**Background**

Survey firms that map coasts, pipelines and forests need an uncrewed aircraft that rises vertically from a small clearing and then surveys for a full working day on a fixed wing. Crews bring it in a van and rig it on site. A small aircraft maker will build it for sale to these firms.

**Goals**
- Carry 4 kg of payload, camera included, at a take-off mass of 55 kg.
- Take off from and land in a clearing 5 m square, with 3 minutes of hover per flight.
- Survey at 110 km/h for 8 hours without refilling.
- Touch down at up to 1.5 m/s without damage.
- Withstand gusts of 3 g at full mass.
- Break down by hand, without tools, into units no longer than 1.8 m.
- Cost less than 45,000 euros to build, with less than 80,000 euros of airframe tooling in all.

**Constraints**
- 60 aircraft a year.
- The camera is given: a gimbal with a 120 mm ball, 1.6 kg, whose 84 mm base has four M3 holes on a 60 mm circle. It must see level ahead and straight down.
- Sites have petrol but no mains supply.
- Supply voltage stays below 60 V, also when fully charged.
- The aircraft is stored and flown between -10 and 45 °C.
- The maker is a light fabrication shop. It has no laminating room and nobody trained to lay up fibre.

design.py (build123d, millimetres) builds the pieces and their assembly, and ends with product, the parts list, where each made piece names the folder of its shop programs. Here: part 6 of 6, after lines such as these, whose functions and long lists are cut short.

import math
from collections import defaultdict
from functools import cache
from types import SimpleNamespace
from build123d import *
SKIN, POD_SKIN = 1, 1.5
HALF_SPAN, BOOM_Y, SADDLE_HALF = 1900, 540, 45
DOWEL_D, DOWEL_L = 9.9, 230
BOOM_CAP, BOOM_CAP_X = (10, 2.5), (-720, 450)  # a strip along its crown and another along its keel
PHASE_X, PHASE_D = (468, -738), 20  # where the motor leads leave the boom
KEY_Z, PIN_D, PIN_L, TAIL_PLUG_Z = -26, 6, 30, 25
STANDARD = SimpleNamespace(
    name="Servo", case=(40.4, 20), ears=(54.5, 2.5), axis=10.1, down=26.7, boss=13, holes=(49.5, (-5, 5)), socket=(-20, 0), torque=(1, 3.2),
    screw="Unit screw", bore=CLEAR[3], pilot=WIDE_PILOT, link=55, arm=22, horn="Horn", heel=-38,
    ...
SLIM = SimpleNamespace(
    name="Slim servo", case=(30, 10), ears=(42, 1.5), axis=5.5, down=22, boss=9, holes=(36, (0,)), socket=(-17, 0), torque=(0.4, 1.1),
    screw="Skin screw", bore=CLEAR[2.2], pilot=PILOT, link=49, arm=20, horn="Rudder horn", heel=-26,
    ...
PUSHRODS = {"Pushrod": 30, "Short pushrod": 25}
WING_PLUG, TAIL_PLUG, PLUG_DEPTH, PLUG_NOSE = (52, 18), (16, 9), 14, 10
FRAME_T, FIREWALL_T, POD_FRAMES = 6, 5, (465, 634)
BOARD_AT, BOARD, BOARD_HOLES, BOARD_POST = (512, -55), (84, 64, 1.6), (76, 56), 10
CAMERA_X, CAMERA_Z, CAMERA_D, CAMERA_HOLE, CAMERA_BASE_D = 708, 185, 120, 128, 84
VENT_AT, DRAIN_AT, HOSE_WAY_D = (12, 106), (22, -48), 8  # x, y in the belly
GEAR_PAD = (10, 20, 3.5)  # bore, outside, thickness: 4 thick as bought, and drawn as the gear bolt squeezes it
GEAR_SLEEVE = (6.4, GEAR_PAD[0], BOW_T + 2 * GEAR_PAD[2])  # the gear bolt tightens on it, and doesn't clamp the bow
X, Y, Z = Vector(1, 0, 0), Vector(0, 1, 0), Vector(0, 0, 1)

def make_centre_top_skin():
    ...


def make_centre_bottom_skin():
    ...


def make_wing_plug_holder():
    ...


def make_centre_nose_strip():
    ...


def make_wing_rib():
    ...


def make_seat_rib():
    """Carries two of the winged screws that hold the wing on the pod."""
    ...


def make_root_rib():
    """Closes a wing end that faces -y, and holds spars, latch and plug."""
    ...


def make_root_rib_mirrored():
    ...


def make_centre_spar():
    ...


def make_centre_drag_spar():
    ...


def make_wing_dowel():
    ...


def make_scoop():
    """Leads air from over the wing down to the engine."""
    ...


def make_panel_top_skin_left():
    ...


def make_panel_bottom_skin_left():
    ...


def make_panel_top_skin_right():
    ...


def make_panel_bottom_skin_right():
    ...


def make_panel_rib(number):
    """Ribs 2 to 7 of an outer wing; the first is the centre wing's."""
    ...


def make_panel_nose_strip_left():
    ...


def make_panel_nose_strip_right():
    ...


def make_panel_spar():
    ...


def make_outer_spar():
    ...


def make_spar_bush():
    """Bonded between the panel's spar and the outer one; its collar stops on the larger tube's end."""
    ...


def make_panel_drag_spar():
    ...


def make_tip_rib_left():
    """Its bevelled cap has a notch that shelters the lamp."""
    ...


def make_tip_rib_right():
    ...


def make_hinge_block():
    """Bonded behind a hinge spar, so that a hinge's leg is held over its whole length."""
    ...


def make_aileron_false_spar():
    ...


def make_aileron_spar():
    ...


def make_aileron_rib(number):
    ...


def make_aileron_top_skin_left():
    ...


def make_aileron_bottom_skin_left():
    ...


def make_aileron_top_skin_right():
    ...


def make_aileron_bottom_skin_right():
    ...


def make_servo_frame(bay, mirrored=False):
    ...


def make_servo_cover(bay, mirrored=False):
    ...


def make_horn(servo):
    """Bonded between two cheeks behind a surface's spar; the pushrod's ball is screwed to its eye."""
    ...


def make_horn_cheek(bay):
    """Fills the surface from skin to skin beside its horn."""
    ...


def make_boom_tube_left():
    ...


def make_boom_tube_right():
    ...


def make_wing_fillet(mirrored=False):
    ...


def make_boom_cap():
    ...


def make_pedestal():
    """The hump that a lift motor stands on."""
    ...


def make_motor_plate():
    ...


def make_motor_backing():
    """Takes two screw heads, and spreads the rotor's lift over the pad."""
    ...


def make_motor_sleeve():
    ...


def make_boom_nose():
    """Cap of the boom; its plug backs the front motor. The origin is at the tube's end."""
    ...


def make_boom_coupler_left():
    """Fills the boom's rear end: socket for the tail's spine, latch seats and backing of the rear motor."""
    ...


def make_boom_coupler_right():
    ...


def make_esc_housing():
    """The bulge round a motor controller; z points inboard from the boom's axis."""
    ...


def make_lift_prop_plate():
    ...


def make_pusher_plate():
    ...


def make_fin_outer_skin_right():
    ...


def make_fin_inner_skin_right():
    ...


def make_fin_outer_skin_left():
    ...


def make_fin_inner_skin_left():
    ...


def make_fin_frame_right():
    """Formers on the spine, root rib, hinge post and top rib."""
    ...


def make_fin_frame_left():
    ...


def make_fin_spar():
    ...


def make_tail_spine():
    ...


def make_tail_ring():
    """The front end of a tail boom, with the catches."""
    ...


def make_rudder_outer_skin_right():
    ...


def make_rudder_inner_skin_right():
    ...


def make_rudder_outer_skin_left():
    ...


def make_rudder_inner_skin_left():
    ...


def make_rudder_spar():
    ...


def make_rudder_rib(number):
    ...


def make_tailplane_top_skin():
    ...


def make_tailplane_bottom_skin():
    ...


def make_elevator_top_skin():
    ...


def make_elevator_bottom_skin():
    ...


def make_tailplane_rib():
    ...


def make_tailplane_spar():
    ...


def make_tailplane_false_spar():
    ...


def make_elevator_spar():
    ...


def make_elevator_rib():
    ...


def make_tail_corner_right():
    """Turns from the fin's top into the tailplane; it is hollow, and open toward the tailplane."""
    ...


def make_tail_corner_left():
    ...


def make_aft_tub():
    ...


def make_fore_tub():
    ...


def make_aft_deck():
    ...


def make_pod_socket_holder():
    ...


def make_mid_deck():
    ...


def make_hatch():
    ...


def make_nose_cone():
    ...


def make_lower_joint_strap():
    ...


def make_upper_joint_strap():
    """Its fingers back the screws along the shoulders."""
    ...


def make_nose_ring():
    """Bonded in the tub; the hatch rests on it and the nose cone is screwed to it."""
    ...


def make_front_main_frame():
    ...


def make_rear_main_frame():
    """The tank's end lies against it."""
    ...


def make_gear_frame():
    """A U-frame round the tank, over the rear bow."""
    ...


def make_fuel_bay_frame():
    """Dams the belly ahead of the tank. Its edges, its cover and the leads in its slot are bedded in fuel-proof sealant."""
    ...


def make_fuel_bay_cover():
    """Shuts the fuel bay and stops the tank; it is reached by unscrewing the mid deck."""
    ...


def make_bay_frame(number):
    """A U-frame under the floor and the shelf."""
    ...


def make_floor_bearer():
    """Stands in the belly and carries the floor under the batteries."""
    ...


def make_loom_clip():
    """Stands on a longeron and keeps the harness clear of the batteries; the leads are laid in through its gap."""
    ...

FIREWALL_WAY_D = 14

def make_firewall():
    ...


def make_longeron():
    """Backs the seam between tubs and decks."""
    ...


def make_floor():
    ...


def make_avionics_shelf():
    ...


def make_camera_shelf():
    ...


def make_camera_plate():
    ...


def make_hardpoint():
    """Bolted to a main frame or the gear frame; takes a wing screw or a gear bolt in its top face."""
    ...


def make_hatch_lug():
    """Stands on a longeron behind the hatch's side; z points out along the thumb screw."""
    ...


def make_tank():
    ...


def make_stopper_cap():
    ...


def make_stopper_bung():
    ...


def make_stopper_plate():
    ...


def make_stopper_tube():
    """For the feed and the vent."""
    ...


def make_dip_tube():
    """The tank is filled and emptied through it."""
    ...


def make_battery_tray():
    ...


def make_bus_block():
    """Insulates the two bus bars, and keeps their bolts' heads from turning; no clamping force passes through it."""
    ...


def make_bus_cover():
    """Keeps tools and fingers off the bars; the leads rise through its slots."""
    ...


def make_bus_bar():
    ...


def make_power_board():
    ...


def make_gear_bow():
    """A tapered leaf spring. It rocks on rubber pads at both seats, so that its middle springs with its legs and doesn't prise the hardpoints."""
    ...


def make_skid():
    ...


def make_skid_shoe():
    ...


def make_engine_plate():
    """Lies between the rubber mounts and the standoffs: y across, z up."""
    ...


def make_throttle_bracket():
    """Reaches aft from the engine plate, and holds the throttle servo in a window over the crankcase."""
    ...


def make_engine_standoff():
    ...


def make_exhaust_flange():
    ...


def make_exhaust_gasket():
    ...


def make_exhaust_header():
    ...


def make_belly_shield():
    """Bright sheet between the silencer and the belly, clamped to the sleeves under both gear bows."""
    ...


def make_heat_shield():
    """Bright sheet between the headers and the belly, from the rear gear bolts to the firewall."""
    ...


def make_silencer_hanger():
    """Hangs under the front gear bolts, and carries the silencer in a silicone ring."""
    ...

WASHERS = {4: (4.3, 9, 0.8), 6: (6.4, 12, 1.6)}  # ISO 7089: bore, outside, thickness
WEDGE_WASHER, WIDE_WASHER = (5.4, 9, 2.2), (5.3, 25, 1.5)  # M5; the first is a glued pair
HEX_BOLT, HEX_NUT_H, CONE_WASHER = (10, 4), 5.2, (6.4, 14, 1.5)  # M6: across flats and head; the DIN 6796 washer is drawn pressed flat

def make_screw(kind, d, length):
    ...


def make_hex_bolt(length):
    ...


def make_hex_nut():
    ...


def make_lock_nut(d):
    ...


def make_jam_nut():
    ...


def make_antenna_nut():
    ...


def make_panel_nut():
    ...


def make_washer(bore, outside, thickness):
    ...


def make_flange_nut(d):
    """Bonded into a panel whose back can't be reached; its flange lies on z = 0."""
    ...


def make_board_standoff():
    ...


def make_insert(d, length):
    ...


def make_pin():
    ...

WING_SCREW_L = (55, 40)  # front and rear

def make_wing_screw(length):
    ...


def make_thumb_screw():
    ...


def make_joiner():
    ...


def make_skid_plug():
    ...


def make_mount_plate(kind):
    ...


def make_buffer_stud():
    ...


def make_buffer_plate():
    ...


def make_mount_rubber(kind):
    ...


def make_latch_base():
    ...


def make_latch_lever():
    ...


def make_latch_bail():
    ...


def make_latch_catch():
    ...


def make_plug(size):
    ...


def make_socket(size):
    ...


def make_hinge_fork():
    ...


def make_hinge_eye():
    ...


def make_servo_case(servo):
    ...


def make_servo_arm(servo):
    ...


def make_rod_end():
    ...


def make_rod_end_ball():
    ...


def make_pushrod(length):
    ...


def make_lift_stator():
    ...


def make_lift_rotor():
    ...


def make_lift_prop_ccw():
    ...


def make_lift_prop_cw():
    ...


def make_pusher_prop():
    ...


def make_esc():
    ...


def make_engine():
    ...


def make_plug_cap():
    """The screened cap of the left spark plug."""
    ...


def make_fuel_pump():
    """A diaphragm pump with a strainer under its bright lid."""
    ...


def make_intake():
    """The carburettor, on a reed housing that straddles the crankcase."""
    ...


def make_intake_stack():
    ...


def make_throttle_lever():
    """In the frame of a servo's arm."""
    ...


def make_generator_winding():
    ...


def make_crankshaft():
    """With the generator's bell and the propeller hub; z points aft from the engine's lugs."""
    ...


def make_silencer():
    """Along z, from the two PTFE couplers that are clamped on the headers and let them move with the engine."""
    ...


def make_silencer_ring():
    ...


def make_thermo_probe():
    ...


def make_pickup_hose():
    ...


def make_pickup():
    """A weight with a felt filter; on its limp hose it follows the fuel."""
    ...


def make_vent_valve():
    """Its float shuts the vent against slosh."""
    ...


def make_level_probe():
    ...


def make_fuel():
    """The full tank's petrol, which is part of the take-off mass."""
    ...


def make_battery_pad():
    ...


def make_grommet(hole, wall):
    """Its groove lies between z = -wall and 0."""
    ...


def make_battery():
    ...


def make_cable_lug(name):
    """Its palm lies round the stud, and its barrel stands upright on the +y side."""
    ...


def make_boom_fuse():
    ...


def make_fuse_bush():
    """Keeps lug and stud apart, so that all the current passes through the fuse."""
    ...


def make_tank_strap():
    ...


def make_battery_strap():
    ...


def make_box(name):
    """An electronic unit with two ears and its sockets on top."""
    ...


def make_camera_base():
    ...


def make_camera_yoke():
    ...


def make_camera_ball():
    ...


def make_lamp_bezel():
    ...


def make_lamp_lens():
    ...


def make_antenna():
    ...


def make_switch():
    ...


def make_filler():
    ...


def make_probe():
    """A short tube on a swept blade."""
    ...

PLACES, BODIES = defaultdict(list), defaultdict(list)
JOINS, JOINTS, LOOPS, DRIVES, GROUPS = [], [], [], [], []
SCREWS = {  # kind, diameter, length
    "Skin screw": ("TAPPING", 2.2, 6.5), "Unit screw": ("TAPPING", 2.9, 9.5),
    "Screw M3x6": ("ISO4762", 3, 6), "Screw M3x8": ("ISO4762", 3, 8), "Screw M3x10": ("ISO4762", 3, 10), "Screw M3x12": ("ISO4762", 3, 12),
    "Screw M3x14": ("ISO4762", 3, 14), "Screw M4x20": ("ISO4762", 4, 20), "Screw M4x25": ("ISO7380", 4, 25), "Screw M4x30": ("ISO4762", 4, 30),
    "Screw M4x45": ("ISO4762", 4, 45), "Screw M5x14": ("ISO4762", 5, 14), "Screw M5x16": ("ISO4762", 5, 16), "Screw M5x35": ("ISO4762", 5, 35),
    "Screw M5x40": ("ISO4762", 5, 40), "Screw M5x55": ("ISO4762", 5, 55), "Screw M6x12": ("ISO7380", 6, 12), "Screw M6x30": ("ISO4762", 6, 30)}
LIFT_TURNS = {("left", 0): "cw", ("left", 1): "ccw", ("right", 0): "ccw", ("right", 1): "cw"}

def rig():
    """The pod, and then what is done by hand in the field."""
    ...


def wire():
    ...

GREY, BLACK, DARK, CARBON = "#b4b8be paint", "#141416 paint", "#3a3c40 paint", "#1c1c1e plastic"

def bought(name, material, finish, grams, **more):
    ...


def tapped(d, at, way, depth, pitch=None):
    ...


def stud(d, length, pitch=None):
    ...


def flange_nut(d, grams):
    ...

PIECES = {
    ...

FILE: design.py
    "Wing dowel": bought(f"carbon rod {DOWEL_D} x {DOWEL_L}, ground", "carbon fibre", CARBON, 27),
    "Boom cap": bought(f"carbon strip {BOOM_CAP[0]} x {BOOM_CAP[1]} x {BOOM_CAP_X[1] - BOOM_CAP_X[0]}, pultruded", "carbon fibre", CARBON, 45),
    "Motor sleeve": bought("aluminium spacer sleeve 4.3 x 8 x 30", "aluminium", "aluminium", 2.9),
    "Gear sleeve": bought("stainless spacer sleeve 6.4 x 10 x 13", "stainless steel", "stainless steel", 4.8),
    "Gear pad": bought("rubber washer 10 x 20 x 4, FKM 80 Shore A, fuel-proof, good to 200 C", "rubber FKM", "black rubber", 1.7),
    "Skid plug": bought("rubber end plug for tube dia. 25 x 1.5", "rubber EPDM", "black rubber", 4.8),
    "Front wing screw": bought("wing screw M6 x 55, DIN 316, with locking patch, stainless steel", "stainless steel", "stainless steel", 22,
                               threads=[stud(6, WING_SCREW_L[0])]),
    "Rear wing screw": bought("wing screw M6 x 40, DIN 316, with locking patch, stainless steel", "stainless steel", "stainless steel", 18.7,
                              threads=[stud(6, WING_SCREW_L[1])]),
    "Thumb screw": bought("knurled thumb screw M4 x 10, low, head 16 x 3.5, with locking patch", "stainless steel 303", "stainless steel", 6.1,
                          threads=[stud(4, 10)]),
    "Board standoff": bought("brass hexagon spacer M3 x 10, tapped through", "brass", "brass", 1.7, threads=[tapped(3, (0, 0, 0), Z, BOARD_POST)]),
    "Locating pin": {"bought": f"ISO2338 {PIN_D}x{PIN_L}"},
    "Insert M4": {"bought": "INSERT M4x6"},
    "Insert M5": {"bought": "INSERT M5x8"},
    "Washer M4": {"bought": "ISO7089 M4"},
    "Washer M6": {"bought": "ISO7089 M6"},
    "Wide washer M5": bought("penny washer 5.3 x 25 x 1.5", "stainless steel", "stainless steel", 5.6),
    "Wedge washer M5": bought("wedge-locking washer pair M5, 5.4 x 9 x 2.2, good to 500 C", "stainless steel 316", "stainless steel", 0.7),
    "Conical washer M6": bought("conical spring washer M6, DIN 6796, 6.4 x 14 x 1.5", "spring steel", "zinc steel", 1.4),
    "Bolt M6x16": {"bought": "ISO4017 M6x16"},
    "Bolt M6x30": {"bought": "ISO4017 M6x30"},
    "Nut M6": {"bought": "ISO4032 M6"},
    "Flange nut M3": flange_nut(3, 0.7),
    "Flange nut M5": flange_nut(5, 2.4),
    "Flange nut M6": flange_nut(6, 3.6),
    "Lock nut M3": {"bought": "ISO10511 M3"},
    "Lock nut M4": {"bought": "ISO10511 M4"},
    "Lock nut M5": {"bought": "ISO7040 M5"},
    **{name: {"bought": f"{kind} {'' if kind == 'TAPPING' else 'M'}{d}x{length}"} for name, (kind, d, length) in SCREWS.items()},
}
for piece_name, entry in PIECES.items():
    if "bought" not in entry:
        entry["folder"] = piece_name.lower().replace(" ", "_")

ROTORS = [f"{end} {side} rotor" for side in ("left", "right") for end in ("front", "rear")]
SPIN = {name: 1 if turn == "ccw" else -1 for name, turn in zip(ROTORS, LIFT_TURNS.values())}


def controls(roll, pitch, yaw):
    return {"left aileron servo": roll, "right aileron servo": roll, "elevator servo": pitch, "left rudder servo": yaw, "right rudder servo": yaw}


def rotors(turns):
    return {name: 360 * turns * way for name, way in SPIN.items()}


def copies(piece, name):
    return [at * piece for at in PLACES[name]]


if __name__ == "__main__":
    order = rig()
    assembly = Compound(children=[
        *copies(make_centre_top_skin(), "Centre top skin"),  # Centre top skin
        *copies(make_centre_bottom_skin(), "Centre bottom skin"),  # Centre bottom skin
        *copies(make_panel_top_skin_left(), "Panel top skin left"),  # Panel top skin left
        *copies(make_panel_top_skin_right(), "Panel top skin right"),  # Panel top skin right
        *copies(make_panel_bottom_skin_left(), "Panel bottom skin left"),  # Panel bottom skin left
        *copies(make_panel_bottom_skin_right(), "Panel bottom skin right"),  # Panel bottom skin right
        *copies(make_aileron_top_skin_left(), "Aileron top skin left"),  # Aileron top skin left
        *copies(make_aileron_top_skin_right(), "Aileron top skin right"),  # Aileron top skin right
        *copies(make_aileron_bottom_skin_left(), "Aileron bottom skin left"),  # Aileron bottom skin left
        *copies(make_aileron_bottom_skin_right(), "Aileron bottom skin right"),  # Aileron bottom skin right
        *copies(make_fin_outer_skin_left(), "Fin outer skin left"),  # Fin outer skin left
        *copies(make_fin_outer_skin_right(), "Fin outer skin right"),  # Fin outer skin right
        *copies(make_fin_inner_skin_left(), "Fin inner skin left"),  # Fin inner skin left
        *copies(make_fin_inner_skin_right(), "Fin inner skin right"),  # Fin inner skin right
        *copies(make_rudder_outer_skin_left(), "Rudder outer skin left"),  # Rudder outer skin left
        *copies(make_rudder_outer_skin_right(), "Rudder outer skin right"),  # Rudder outer skin right
        *copies(make_rudder_inner_skin_left(), "Rudder inner skin left"),  # Rudder inner skin left
        *copies(make_rudder_inner_skin_right(), "Rudder inner skin right"),  # Rudder inner skin right
        *copies(make_tailplane_top_skin(), "Tailplane top skin"),  # Tailplane top skin
        *copies(make_tailplane_bottom_skin(), "Tailplane bottom skin"),  # Tailplane bottom skin
        *copies(make_elevator_top_skin(), "Elevator top skin"),  # Elevator top skin
        *copies(make_elevator_bottom_skin(), "Elevator bottom skin"),  # Elevator bottom skin
        *copies(make_aft_tub(), "Aft tub"),  # Aft tub
        *copies(make_fore_tub(), "Fore tub"),  # Fore tub
        *copies(make_aft_deck(), "Aft deck"),  # Aft deck
        *copies(make_hatch(), "Hatch"),  # Hatch
        *copies(make_mid_deck(), "Mid deck"),  # Mid deck
        *copies(make_lower_joint_strap(), "Lower joint strap"),  # Lower joint strap
        *copies(make_nose_ring(), "Nose ring"),  # Nose ring
        *copies(make_centre_nose_strip(), "Centre nose strip"),  # Centre nose strip
        *copies(make_panel_nose_strip_left(), "Panel nose strip left"),  # Panel nose strip left
        *copies(make_panel_nose_strip_right(), "Panel nose strip right"),  # Panel nose strip right
        *copies(make_scoop(), "Scoop"),  # Scoop
        *copies(make_root_rib(), "Root rib"),  # Root rib
        *copies(make_root_rib_mirrored(), "Root rib mirrored"),  # Root rib mirrored
        *copies(make_seat_rib(), "Seat rib"),  # Seat rib
        *copies(make_tip_rib_left(), "Tip rib left"),  # Tip rib left
        *copies(make_tip_rib_right(), "Tip rib right"),  # Tip rib right
        *copies(make_wing_fillet(), "Wing fillet left"),  # Wing fillet left
        *copies(make_wing_fillet(mirrored=True), "Wing fillet right"),  # Wing fillet right
        *copies(make_pedestal(), "Pedestal"),  # Pedestal
        *copies(make_boom_nose(), "Boom nose"),  # Boom nose
        *copies(make_boom_coupler_left(), "Boom coupler left"),  # Boom coupler left
        *copies(make_boom_coupler_right(), "Boom coupler right"),  # Boom coupler right
        *copies(make_fin_frame_left(), "Fin frame left"),  # Fin frame left
        *copies(make_fin_frame_right(), "Fin frame right"),  # Fin frame right
        *copies(make_tail_ring(), "Tail ring"),  # Tail ring
        *copies(make_tail_corner_left(), "Tail corner left"),  # Tail corner left
        *copies(make_tail_corner_right(), "Tail corner right"),  # Tail corner right
        *copies(make_nose_cone(), "Nose cone"),  # Nose cone
        *copies(make_esc_housing(), "Controller housing"),  # Controller housing
        *copies(make_servo_frame("aileron"), "Aileron servo frame left"),  # Aileron servo frame left
        *copies(make_servo_cover("aileron"), "Aileron servo cover left"),  # Aileron servo cover left
        *copies(make_servo_frame("aileron", mirrored=True), "Aileron servo frame right"),  # Aileron servo frame right
        *copies(make_servo_cover("aileron", mirrored=True), "Aileron servo cover right"),  # Aileron servo cover right
        *copies(make_servo_frame("rudder", mirrored=True), "Rudder servo frame left"),  # Rudder servo frame left
        *copies(make_servo_cover("rudder", mirrored=True), "Rudder servo cover left"),  # Rudder servo cover left
        *copies(make_servo_frame("rudder"), "Rudder servo frame right"),  # Rudder servo frame right
        *copies(make_servo_cover("rudder"), "Rudder servo cover right"),  # Rudder servo cover right
        *copies(make_servo_frame("elevator"), "Elevator servo frame"),  # Elevator servo frame
        *copies(make_servo_cover("elevator"), "Elevator servo cover"),  # Elevator servo cover
        *copies(make_upper_joint_strap(), "Upper joint strap"),  # Upper joint strap
        *copies(make_hatch_lug(), "Hatch lug"),  # Hatch lug
        *copies(make_bus_block(), "Bus block"),  # Bus block
        *copies(make_bus_cover(), "Bus cover"),  # Bus cover
        *copies(make_skid_shoe(), "Skid shoe"),  # Skid shoe
        *copies(make_spar_bush(), "Spar bush"),  # Spar bush
        *copies(make_hinge_block(), "Hinge block"),  # Hinge block
        *copies(make_loom_clip(), "Loom clip"),  # Loom clip
        *copies(make_wing_plug_holder(), "Wing plug holder"),  # Wing plug holder
        *copies(make_pod_socket_holder(), "Pod socket holder"),  # Pod socket holder
        *copies(make_wing_rib(), "Wing rib"),  # Wing rib
        *copies(make_tailplane_rib(), "Tailplane rib"),  # Tailplane rib
        *copies(make_front_main_frame(), "Front main frame"),  # Front main frame
        *copies(make_rear_main_frame(), "Rear main frame"),  # Rear main frame
        *copies(make_gear_frame(), "Gear frame"),  # Gear frame
        *copies(make_longeron(), "Longeron"),  # Longeron
        *copies(make_floor(), "Floor"),  # Floor
        *copies(make_floor_bearer(), "Floor bearer"),  # Floor bearer
        *copies(make_fuel_bay_frame(), "Fuel bay frame"),  # Fuel bay frame
        *copies(make_fuel_bay_cover(), "Fuel bay cover"),  # Fuel bay cover
        *copies(make_avionics_shelf(), "Avionics shelf"),  # Avionics shelf
        *copies(make_camera_shelf(), "Camera shelf"),  # Camera shelf
        *copies(make_horn_cheek("aileron"), "Aileron horn cheek"),  # Aileron horn cheek
        *copies(make_horn_cheek("rudder"), "Rudder horn cheek"),  # Rudder horn cheek
        *copies(make_horn_cheek("elevator"), "Elevator horn cheek"),  # Elevator horn cheek
        *copies(make_panel_rib(2), "Panel rib 2"),  # Panel rib 2
        *copies(make_panel_rib(3), "Panel rib 3"),  # Panel rib 3
        *copies(make_panel_rib(4), "Panel rib 4"),  # Panel rib 4
        *copies(make_panel_rib(5), "Panel rib 5"),  # Panel rib 5
        *copies(make_panel_rib(6), "Panel rib 6"),  # Panel rib 6
        *copies(make_panel_rib(7), "Panel rib 7"),  # Panel rib 7
        *copies(make_aileron_rib(1), "Aileron rib 1"),  # Aileron rib 1
        *copies(make_rudder_rib(1), "Rudder rib 1"),  # Rudder rib 1
        *copies(make_bay_frame(1), "Bay frame 1"),  # Bay frame 1
        *copies(make_aileron_rib(2), "Aileron rib 2"),  # Aileron rib 2
        *copies(make_rudder_rib(2), "Rudder rib 2"),  # Rudder rib 2
        *copies(make_bay_frame(2), "Bay frame 2"),  # Bay frame 2

        *copies(make_aileron_false_spar(), "Aileron false spar"),  # Aileron false spar
        *copies(make_aileron_spar(), "Aileron spar"),  # Aileron spar
        *copies(make_rudder_spar(), "Rudder spar"),  # Rudder spar
        *copies(make_tailplane_false_spar(), "Tailplane false spar"),  # Tailplane false spar
        *copies(make_elevator_spar(), "Elevator spar"),  # Elevator spar
        *copies(make_elevator_rib(), "Elevator rib"),  # Elevator rib
        *copies(make_centre_spar(), "Centre spar"),  # Centre spar
        *copies(make_centre_drag_spar(), "Centre drag spar"),  # Centre drag spar
        *copies(make_panel_spar(), "Panel spar"),  # Panel spar
        *copies(make_outer_spar(), "Outer spar"),  # Outer spar
        *copies(make_panel_drag_spar(), "Panel drag spar"),  # Panel drag spar
        *copies(make_fin_spar(), "Fin spar"),  # Fin spar
        *copies(make_tail_spine(), "Tail spine"),  # Tail spine
        *copies(make_tailplane_spar(), "Tailplane spar"),  # Tailplane spar
        *copies(make_boom_tube_left(), "Boom tube left"),  # Boom tube left
        *copies(make_boom_tube_right(), "Boom tube right"),  # Boom tube right
        *copies(make_boom_cap(), "Boom cap"),  # Boom cap
        *copies(make_skid(), "Skid"),  # Skid
        *copies(make_gear_bow(), "Gear bow"),  # Gear bow
        *copies(make_motor_plate(), "Motor plate"),  # Motor plate
        *copies(make_motor_backing(), "Motor backing"),  # Motor backing
        *copies(make_motor_sleeve(), "Motor sleeve"),  # Motor sleeve
        *copies(make_engine_standoff(), "Engine standoff"),  # Engine standoff
        *copies(make_lift_prop_plate(), "Lift propeller plate"),  # Lift propeller plate
        *copies(make_pusher_plate(), "Pusher plate"),  # Pusher plate
        *copies(make_engine_plate(), "Engine plate"),  # Engine plate
        *copies(make_hardpoint(), "Hardpoint"),  # Hardpoint
        *copies(make_horn(STANDARD), "Horn"),  # Horn
        *copies(make_horn(SLIM), "Rudder horn"),  # Rudder horn
        *copies(make_camera_plate(), "Camera plate"),  # Camera plate
        *copies(make_battery_tray(), "Battery tray"),  # Battery tray
        *copies(make_throttle_bracket(), "Throttle bracket"),  # Throttle bracket
        *copies(make_belly_shield(), "Belly shield"),  # Belly shield
        *copies(make_heat_shield(), "Heat shield"),  # Heat shield
        *copies(make_silencer_hanger(), "Silencer hanger"),  # Silencer hanger
        *copies(make_wing_dowel(), "Wing dowel"),  # Wing dowel
        *copies(make_exhaust_flange(), "Exhaust flange"),  # Exhaust flange
        *copies(make_exhaust_header(), "Exhaust header"),  # Exhaust header
        *copies(make_bus_bar(), "Bus bar"),  # Bus bar
        *copies(make_firewall(), "Firewall"),  # Firewall
        *copies(make_tank(), "Tank"),  # Tank
        *copies(make_power_board(), "Power board"),  # Power board
        *copies(make_lift_stator(), "Lift motor stator"),  # Lift motor stator
        *copies(make_lift_rotor(), "Lift motor rotor"),  # Lift motor rotor
        *copies(make_lift_prop_cw(), "Lift propeller cw"),  # Lift propeller cw
        *copies(make_lift_prop_ccw(), "Lift propeller ccw"),  # Lift propeller ccw
        *copies(make_esc(), "Motor controller"),  # Motor controller
        *copies(make_engine(), "Engine"),  # Engine
        *copies(make_intake(), "Intake"),  # Intake
        *copies(make_intake_stack(), "Intake stack"),  # Intake stack
        *copies(make_fuel_pump(), "Fuel pump"),  # Fuel pump
        *copies(make_plug_cap(), "Plug cap"),  # Plug cap
        *copies(make_generator_winding(), "Generator winding"),  # Generator winding
        *copies(make_crankshaft(), "Crankshaft"),  # Crankshaft
        *copies(make_throttle_lever(), "Throttle lever"),  # Throttle lever
        *copies(make_pusher_prop(), "Pusher propeller"),  # Pusher propeller
        *copies(make_silencer(), "Silencer"),  # Silencer
        *copies(make_silencer_ring(), "Silencer ring"),  # Silencer ring
        *copies(make_thermo_probe(), "Exhaust probe"),  # Exhaust probe
        *copies(make_mount_plate("damper"), "Damper plate"),  # Damper plate
        *copies(make_mount_rubber("damper"), "Damper rubber"),  # Damper rubber
        *copies(make_buffer_plate(), "Buffer plate"),  # Buffer plate
        *copies(make_mount_rubber("buffer"), "Buffer rubber"),  # Buffer rubber
        *copies(make_buffer_stud(), "Buffer stud"),  # Buffer stud
        *copies(make_exhaust_gasket(), "Exhaust gasket"),  # Exhaust gasket
        *copies(make_filler(), "Filler coupling"),  # Filler coupling
        *copies(make_grommet(HOSE_WAY_D, POD_SKIN), "Vent grommet"),  # Vent grommet
        *copies(make_stopper_cap(), "Stopper cap"),  # Stopper cap
        *copies(make_stopper_bung(), "Stopper bung"),  # Stopper bung
        *copies(make_stopper_plate(), "Stopper plate"),  # Stopper plate
        *copies(make_stopper_tube(), "Stopper tube"),  # Stopper tube
        *copies(make_dip_tube(), "Dip tube"),  # Dip tube
        *copies(make_pickup_hose(), "Pickup hose"),  # Pickup hose
        *copies(make_pickup(), "Pickup"),  # Pickup
        *copies(make_vent_valve(), "Vent valve"),  # Vent valve
        *copies(make_level_probe(), "Level probe"),  # Level probe
        *copies(make_fuel(), "Fuel"),  # Fuel
        *copies(make_tank_strap(), "Tank strap"),  # Tank strap
        *copies(make_battery_strap(), "Battery strap"),  # Battery strap
        *copies(make_battery_pad(), "Battery pad"),  # Battery pad
        *copies(make_grommet(FIREWALL_WAY_D, FIREWALL_T), "Firewall grommet"),  # Firewall grommet
        *copies(make_grommet(PHASE_D, 3.5), "Boom grommet"),  # Boom grommet
        *copies(make_battery(), "Battery"),  # Battery
        *copies(make_box("Main fuse"), "Main fuse"),  # Main fuse
        *copies(make_boom_fuse(), "Boom fuse"),  # Boom fuse
        *copies(make_fuse_bush(), "Fuse bush"),  # Fuse bush
        *copies(make_cable_lug("Power lug"), "Power lug"),  # Power lug
        *copies(make_cable_lug("Fuse lug"), "Fuse lug"),  # Fuse lug
        *copies(make_cable_lug("Branch lug"), "Branch lug"),  # Branch lug
        *copies(make_box("Branch fuses"), "Branch fuses"),  # Branch fuses
        *copies(make_box("Contactor"), "Contactor"),  # Contactor
        *copies(make_box("Data radio"), "Data radio"),  # Data radio
        *copies(make_box("Mission computer"), "Mission computer"),  # Mission computer
        *copies(make_box("Backup battery"), "Backup battery"),  # Backup battery
        *copies(make_box("Autopilot"), "Autopilot"),  # Autopilot
        *copies(make_box("Regulator"), "Regulator"),  # Regulator
        *copies(make_box("Servo regulator"), "Servo regulator"),  # Servo regulator
        *copies(make_box("Engine unit"), "Engine unit"),  # Engine unit
        *copies(make_box("Satellite receiver"), "Satellite receiver"),  # Satellite receiver
        *copies(make_box("Ignition"), "Ignition"),  # Ignition
        *copies(make_box("Generator controller"), "Generator controller"),  # Generator controller
        *copies(make_camera_base(), "Camera base"),  # Camera base
        *copies(make_camera_yoke(), "Camera yoke"),  # Camera yoke
        *copies(make_camera_ball(), "Camera ball"),  # Camera ball
        *copies(make_servo_case(STANDARD), "Servo case"),  # Servo case
        *copies(make_servo_case(SLIM), "Slim servo case"),  # Slim servo case
        *copies(make_servo_arm(STANDARD), "Servo arm"),  # Servo arm
        *copies(make_servo_arm(SLIM), "Slim servo arm"),  # Slim servo arm
        *copies(make_rod_end(), "Rod end"),  # Rod end
        *copies(make_rod_end_ball(), "Rod end ball"),  # Rod end ball
        *copies(make_pushrod(PUSHRODS["Pushrod"]), "Pushrod"),  # Pushrod
        *copies(make_pushrod(PUSHRODS["Short pushrod"]), "Short pushrod"),  # Short pushrod
        *copies(make_jam_nut(), "Jam nut"),  # Jam nut
        *copies(make_hinge_fork(), "Hinge fork"),  # Hinge fork
        *copies(make_hinge_eye(), "Hinge eye"),  # Hinge eye
        *copies(make_latch_base(), "Latch base"),  # Latch base
        *copies(make_latch_lever(), "Latch lever"),  # Latch lever
        *copies(make_latch_bail(), "Latch bail"),  # Latch bail
        *copies(make_latch_catch(), "Latch catch"),  # Latch catch
        *copies(make_plug(WING_PLUG), "Wing plug"),  # Wing plug
        *copies(make_socket(WING_PLUG), "Wing socket"),  # Wing socket
        *copies(make_plug(TAIL_PLUG), "Tail plug"),  # Tail plug
        *copies(make_socket(TAIL_PLUG), "Tail socket"),  # Tail socket
        *copies(make_lamp_bezel(), "Lamp bezel"),  # Lamp bezel
        *copies(make_lamp_lens(), "Green lens"),  # Green lens
        *copies(make_lamp_lens(), "Red lens"),  # Red lens
        *copies(make_antenna(), "Antenna"),  # Antenna
        *copies(make_antenna_nut(), "Antenna nut"),  # Antenna nut
        *copies(make_switch(), "Switch"),  # Switch
        *copies(make_panel_nut(), "Panel nut"),  # Panel nut
        *copies(make_probe(), "Airspeed probe"),  # Airspeed probe
        *copies(make_joiner(), "Wing joiner"),  # Wing joiner
        *copies(make_skid_plug(), "Skid plug"),  # Skid plug
        *copies(make_washer(*GEAR_PAD), "Gear pad"),  # Gear pad
        *copies(make_washer(*GEAR_SLEEVE), "Gear sleeve"),  # Gear sleeve
        *copies(make_wing_screw(WING_SCREW_L[0]), "Front wing screw"),  # Front wing screw
        *copies(make_wing_screw(WING_SCREW_L[1]), "Rear wing screw"),  # Rear wing screw
        *copies(make_thumb_screw(), "Thumb screw"),  # Thumb screw
        *copies(make_board_standoff(), "Board standoff"),  # Board standoff
        *copies(make_pin(), "Locating pin"),  # Locating pin
        *copies(make_insert(4, 6), "Insert M4"),  # Insert M4
        *copies(make_insert(5, 8), "Insert M5"),  # Insert M5
        *copies(make_washer(*WASHERS[4]), "Washer M4"),  # Washer M4
        *copies(make_washer(*WASHERS[6]), "Washer M6"),  # Washer M6
        *copies(make_washer(*WIDE_WASHER), "Wide washer M5"),  # Wide washer M5
        *copies(make_washer(*WEDGE_WASHER), "Wedge washer M5"),  # Wedge washer M5
        *copies(make_washer(*CONE_WASHER), "Conical washer M6"),  # Conical washer M6
        *copies(make_hex_bolt(16), "Bolt M6x16"),  # Bolt M6x16
        *copies(make_hex_bolt(30), "Bolt M6x30"),  # Bolt M6x30
        *copies(make_hex_nut(), "Nut M6"),  # Nut M6
        *copies(make_flange_nut(3), "Flange nut M3"),  # Flange nut M3
        *copies(make_flange_nut(5), "Flange nut M5"),  # Flange nut M5
        *copies(make_flange_nut(6), "Flange nut M6"),  # Flange nut M6
        *copies(make_lock_nut(3), "Lock nut M3"),  # Lock nut M3
        *copies(make_lock_nut(4), "Lock nut M4"),  # Lock nut M4
        *copies(make_lock_nut(5), "Lock nut M5"),  # Lock nut M5
        *copies(make_screw(*SCREWS["Skin screw"]), "Skin screw"),  # Skin screw
        *copies(make_screw(*SCREWS["Unit screw"]), "Unit screw"),  # Unit screw
        *copies(make_screw(*SCREWS["Screw M3x6"]), "Screw M3x6"),  # Screw M3x6
        *copies(make_screw(*SCREWS["Screw M3x8"]), "Screw M3x8"),  # Screw M3x8
        *copies(make_screw(*SCREWS["Screw M3x10"]), "Screw M3x10"),  # Screw M3x10
        *copies(make_screw(*SCREWS["Screw M3x12"]), "Screw M3x12"),  # Screw M3x12
        *copies(make_screw(*SCREWS["Screw M3x14"]), "Screw M3x14"),  # Screw M3x14
        *copies(make_screw(*SCREWS["Screw M4x20"]), "Screw M4x20"),  # Screw M4x20
        *copies(make_screw(*SCREWS["Screw M4x25"]), "Screw M4x25"),  # Screw M4x25
        *copies(make_screw(*SCREWS["Screw M4x30"]), "Screw M4x30"),  # Screw M4x30
        *copies(make_screw(*SCREWS["Screw M4x45"]), "Screw M4x45"),  # Screw M4x45
        *copies(make_screw(*SCREWS["Screw M5x14"]), "Screw M5x14"),  # Screw M5x14
        *copies(make_screw(*SCREWS["Screw M5x16"]), "Screw M5x16"),  # Screw M5x16
        *copies(make_screw(*SCREWS["Screw M5x35"]), "Screw M5x35"),  # Screw M5x35
        *copies(make_screw(*SCREWS["Screw M5x40"]), "Screw M5x40"),  # Screw M5x40
        *copies(make_screw(*SCREWS["Screw M5x55"]), "Screw M5x55"),  # Screw M5x55
        *copies(make_screw(*SCREWS["Screw M6x12"]), "Screw M6x12"),  # Screw M6x12
        *copies(make_screw(*SCREWS["Screw M6x30"]), "Screw M6x30"),  # Screw M6x30
    ])

    product = {
        "name": "Hybrid VTOL survey drone",
        "yearly": 60,
        "pieces": PIECES,
        "bodies": {"airframe": ["Floor-1"], **BODIES},
        "joins": JOINS,
        "joints": JOINTS,
        "loops": LOOPS,
        "drives": DRIVES,
        "tools": [{"on": "Camera plate-1", "at": [CAMERA_X, 0, CAMERA_Z], "payload_kg": 4}],
        "balances": True,
        # 44.4 V, 225 A in hover and 450 A peak: two batteries in series (550 A), main fuse and contactor (500 A), bus bars; 35 mm2.
        #   Each boom takes 225 A at peak through its own 250 A fuse, 25 mm2 and the 250 A plugs at deck and saddle.
        #   Each 150 A controller takes 112 A by 10 mm2, gives its motor 132 A by three of 8 mm2, and has its command straight from the autopilot.
        #   The branch fuses guard the generator's lead (30 A; it gives 21 A), the servo regulator's (10 A) and the regulator's (5 A).
        #   The contactor sends current, voltage and both packs' cell voltages and temperatures to the autopilot.
        # 12.6 V, 5 A of the regulator's 10, into the power board, where every outlet has a fuse of its own:
        #   the payload rail feeds camera, computer and lamps; the flight rail, behind a diode, feeds radio, engine unit, ignition and the 5 V converter.
        #   The backup battery feeds the flight rail only, through a fuse and the avionics switch on the pod's left side, and is trickle-charged that way.
        # 7.4 V, 30 A: the servo regulator runs from the bus or the backup battery while the autopilot is on, and passes its signals to the six servos (4 A each).
        # 5 V, 1 A: from the power board to the autopilot, and on to the satellite receiver.
        # The engine unit starts the engine and limits the charge by its lead to the generator controller, which reports speed.
        #   It also reads both exhaust probes and the fuel level.
        # The switch on the pod's right side opens the contactor's coil, between its own fuse and the minus rail, and the ignition's supply:
        #   rotors, starter and engine stop.
        "cables": wire(),
        "order": order,
        "show": [
            {"move": controls(20, 25, 25), "seconds": 0.6},
            {"move": controls(-20, -25, -25), "seconds": 0.8},
            {"move": {**controls(0, 0, 0), **rotors(3), "throttle servo": -30}, "seconds": 1.4, "steady": True},
            {"move": {**rotors(6), "pusher": 1080, "throttle servo": 35, "camera tilt": -45}, "seconds": 1.4, "steady": True},
            {"move": {**controls(10, -8, 10), "pusher": 2160, "camera pan": 90, "camera tilt": -90}, "seconds": 1, "steady": True},
            {"move": {**controls(0, 0, 0), "pusher": 3240, "throttle servo": 0, "camera pan": 0, "camera tilt": 0}, "seconds": 1, "steady": True},
        ],
        # The mass is at take-off: 49.6 kg is drawn, with the 1.6 kg camera and a full tank of 8 kg; the harness weighs 3, and 2.4 more make up the payload.
        "spec": {"grams": 55000, "size": [None, 2 * HALF_SPAN + 22, None], "volts": 44.4},
    }
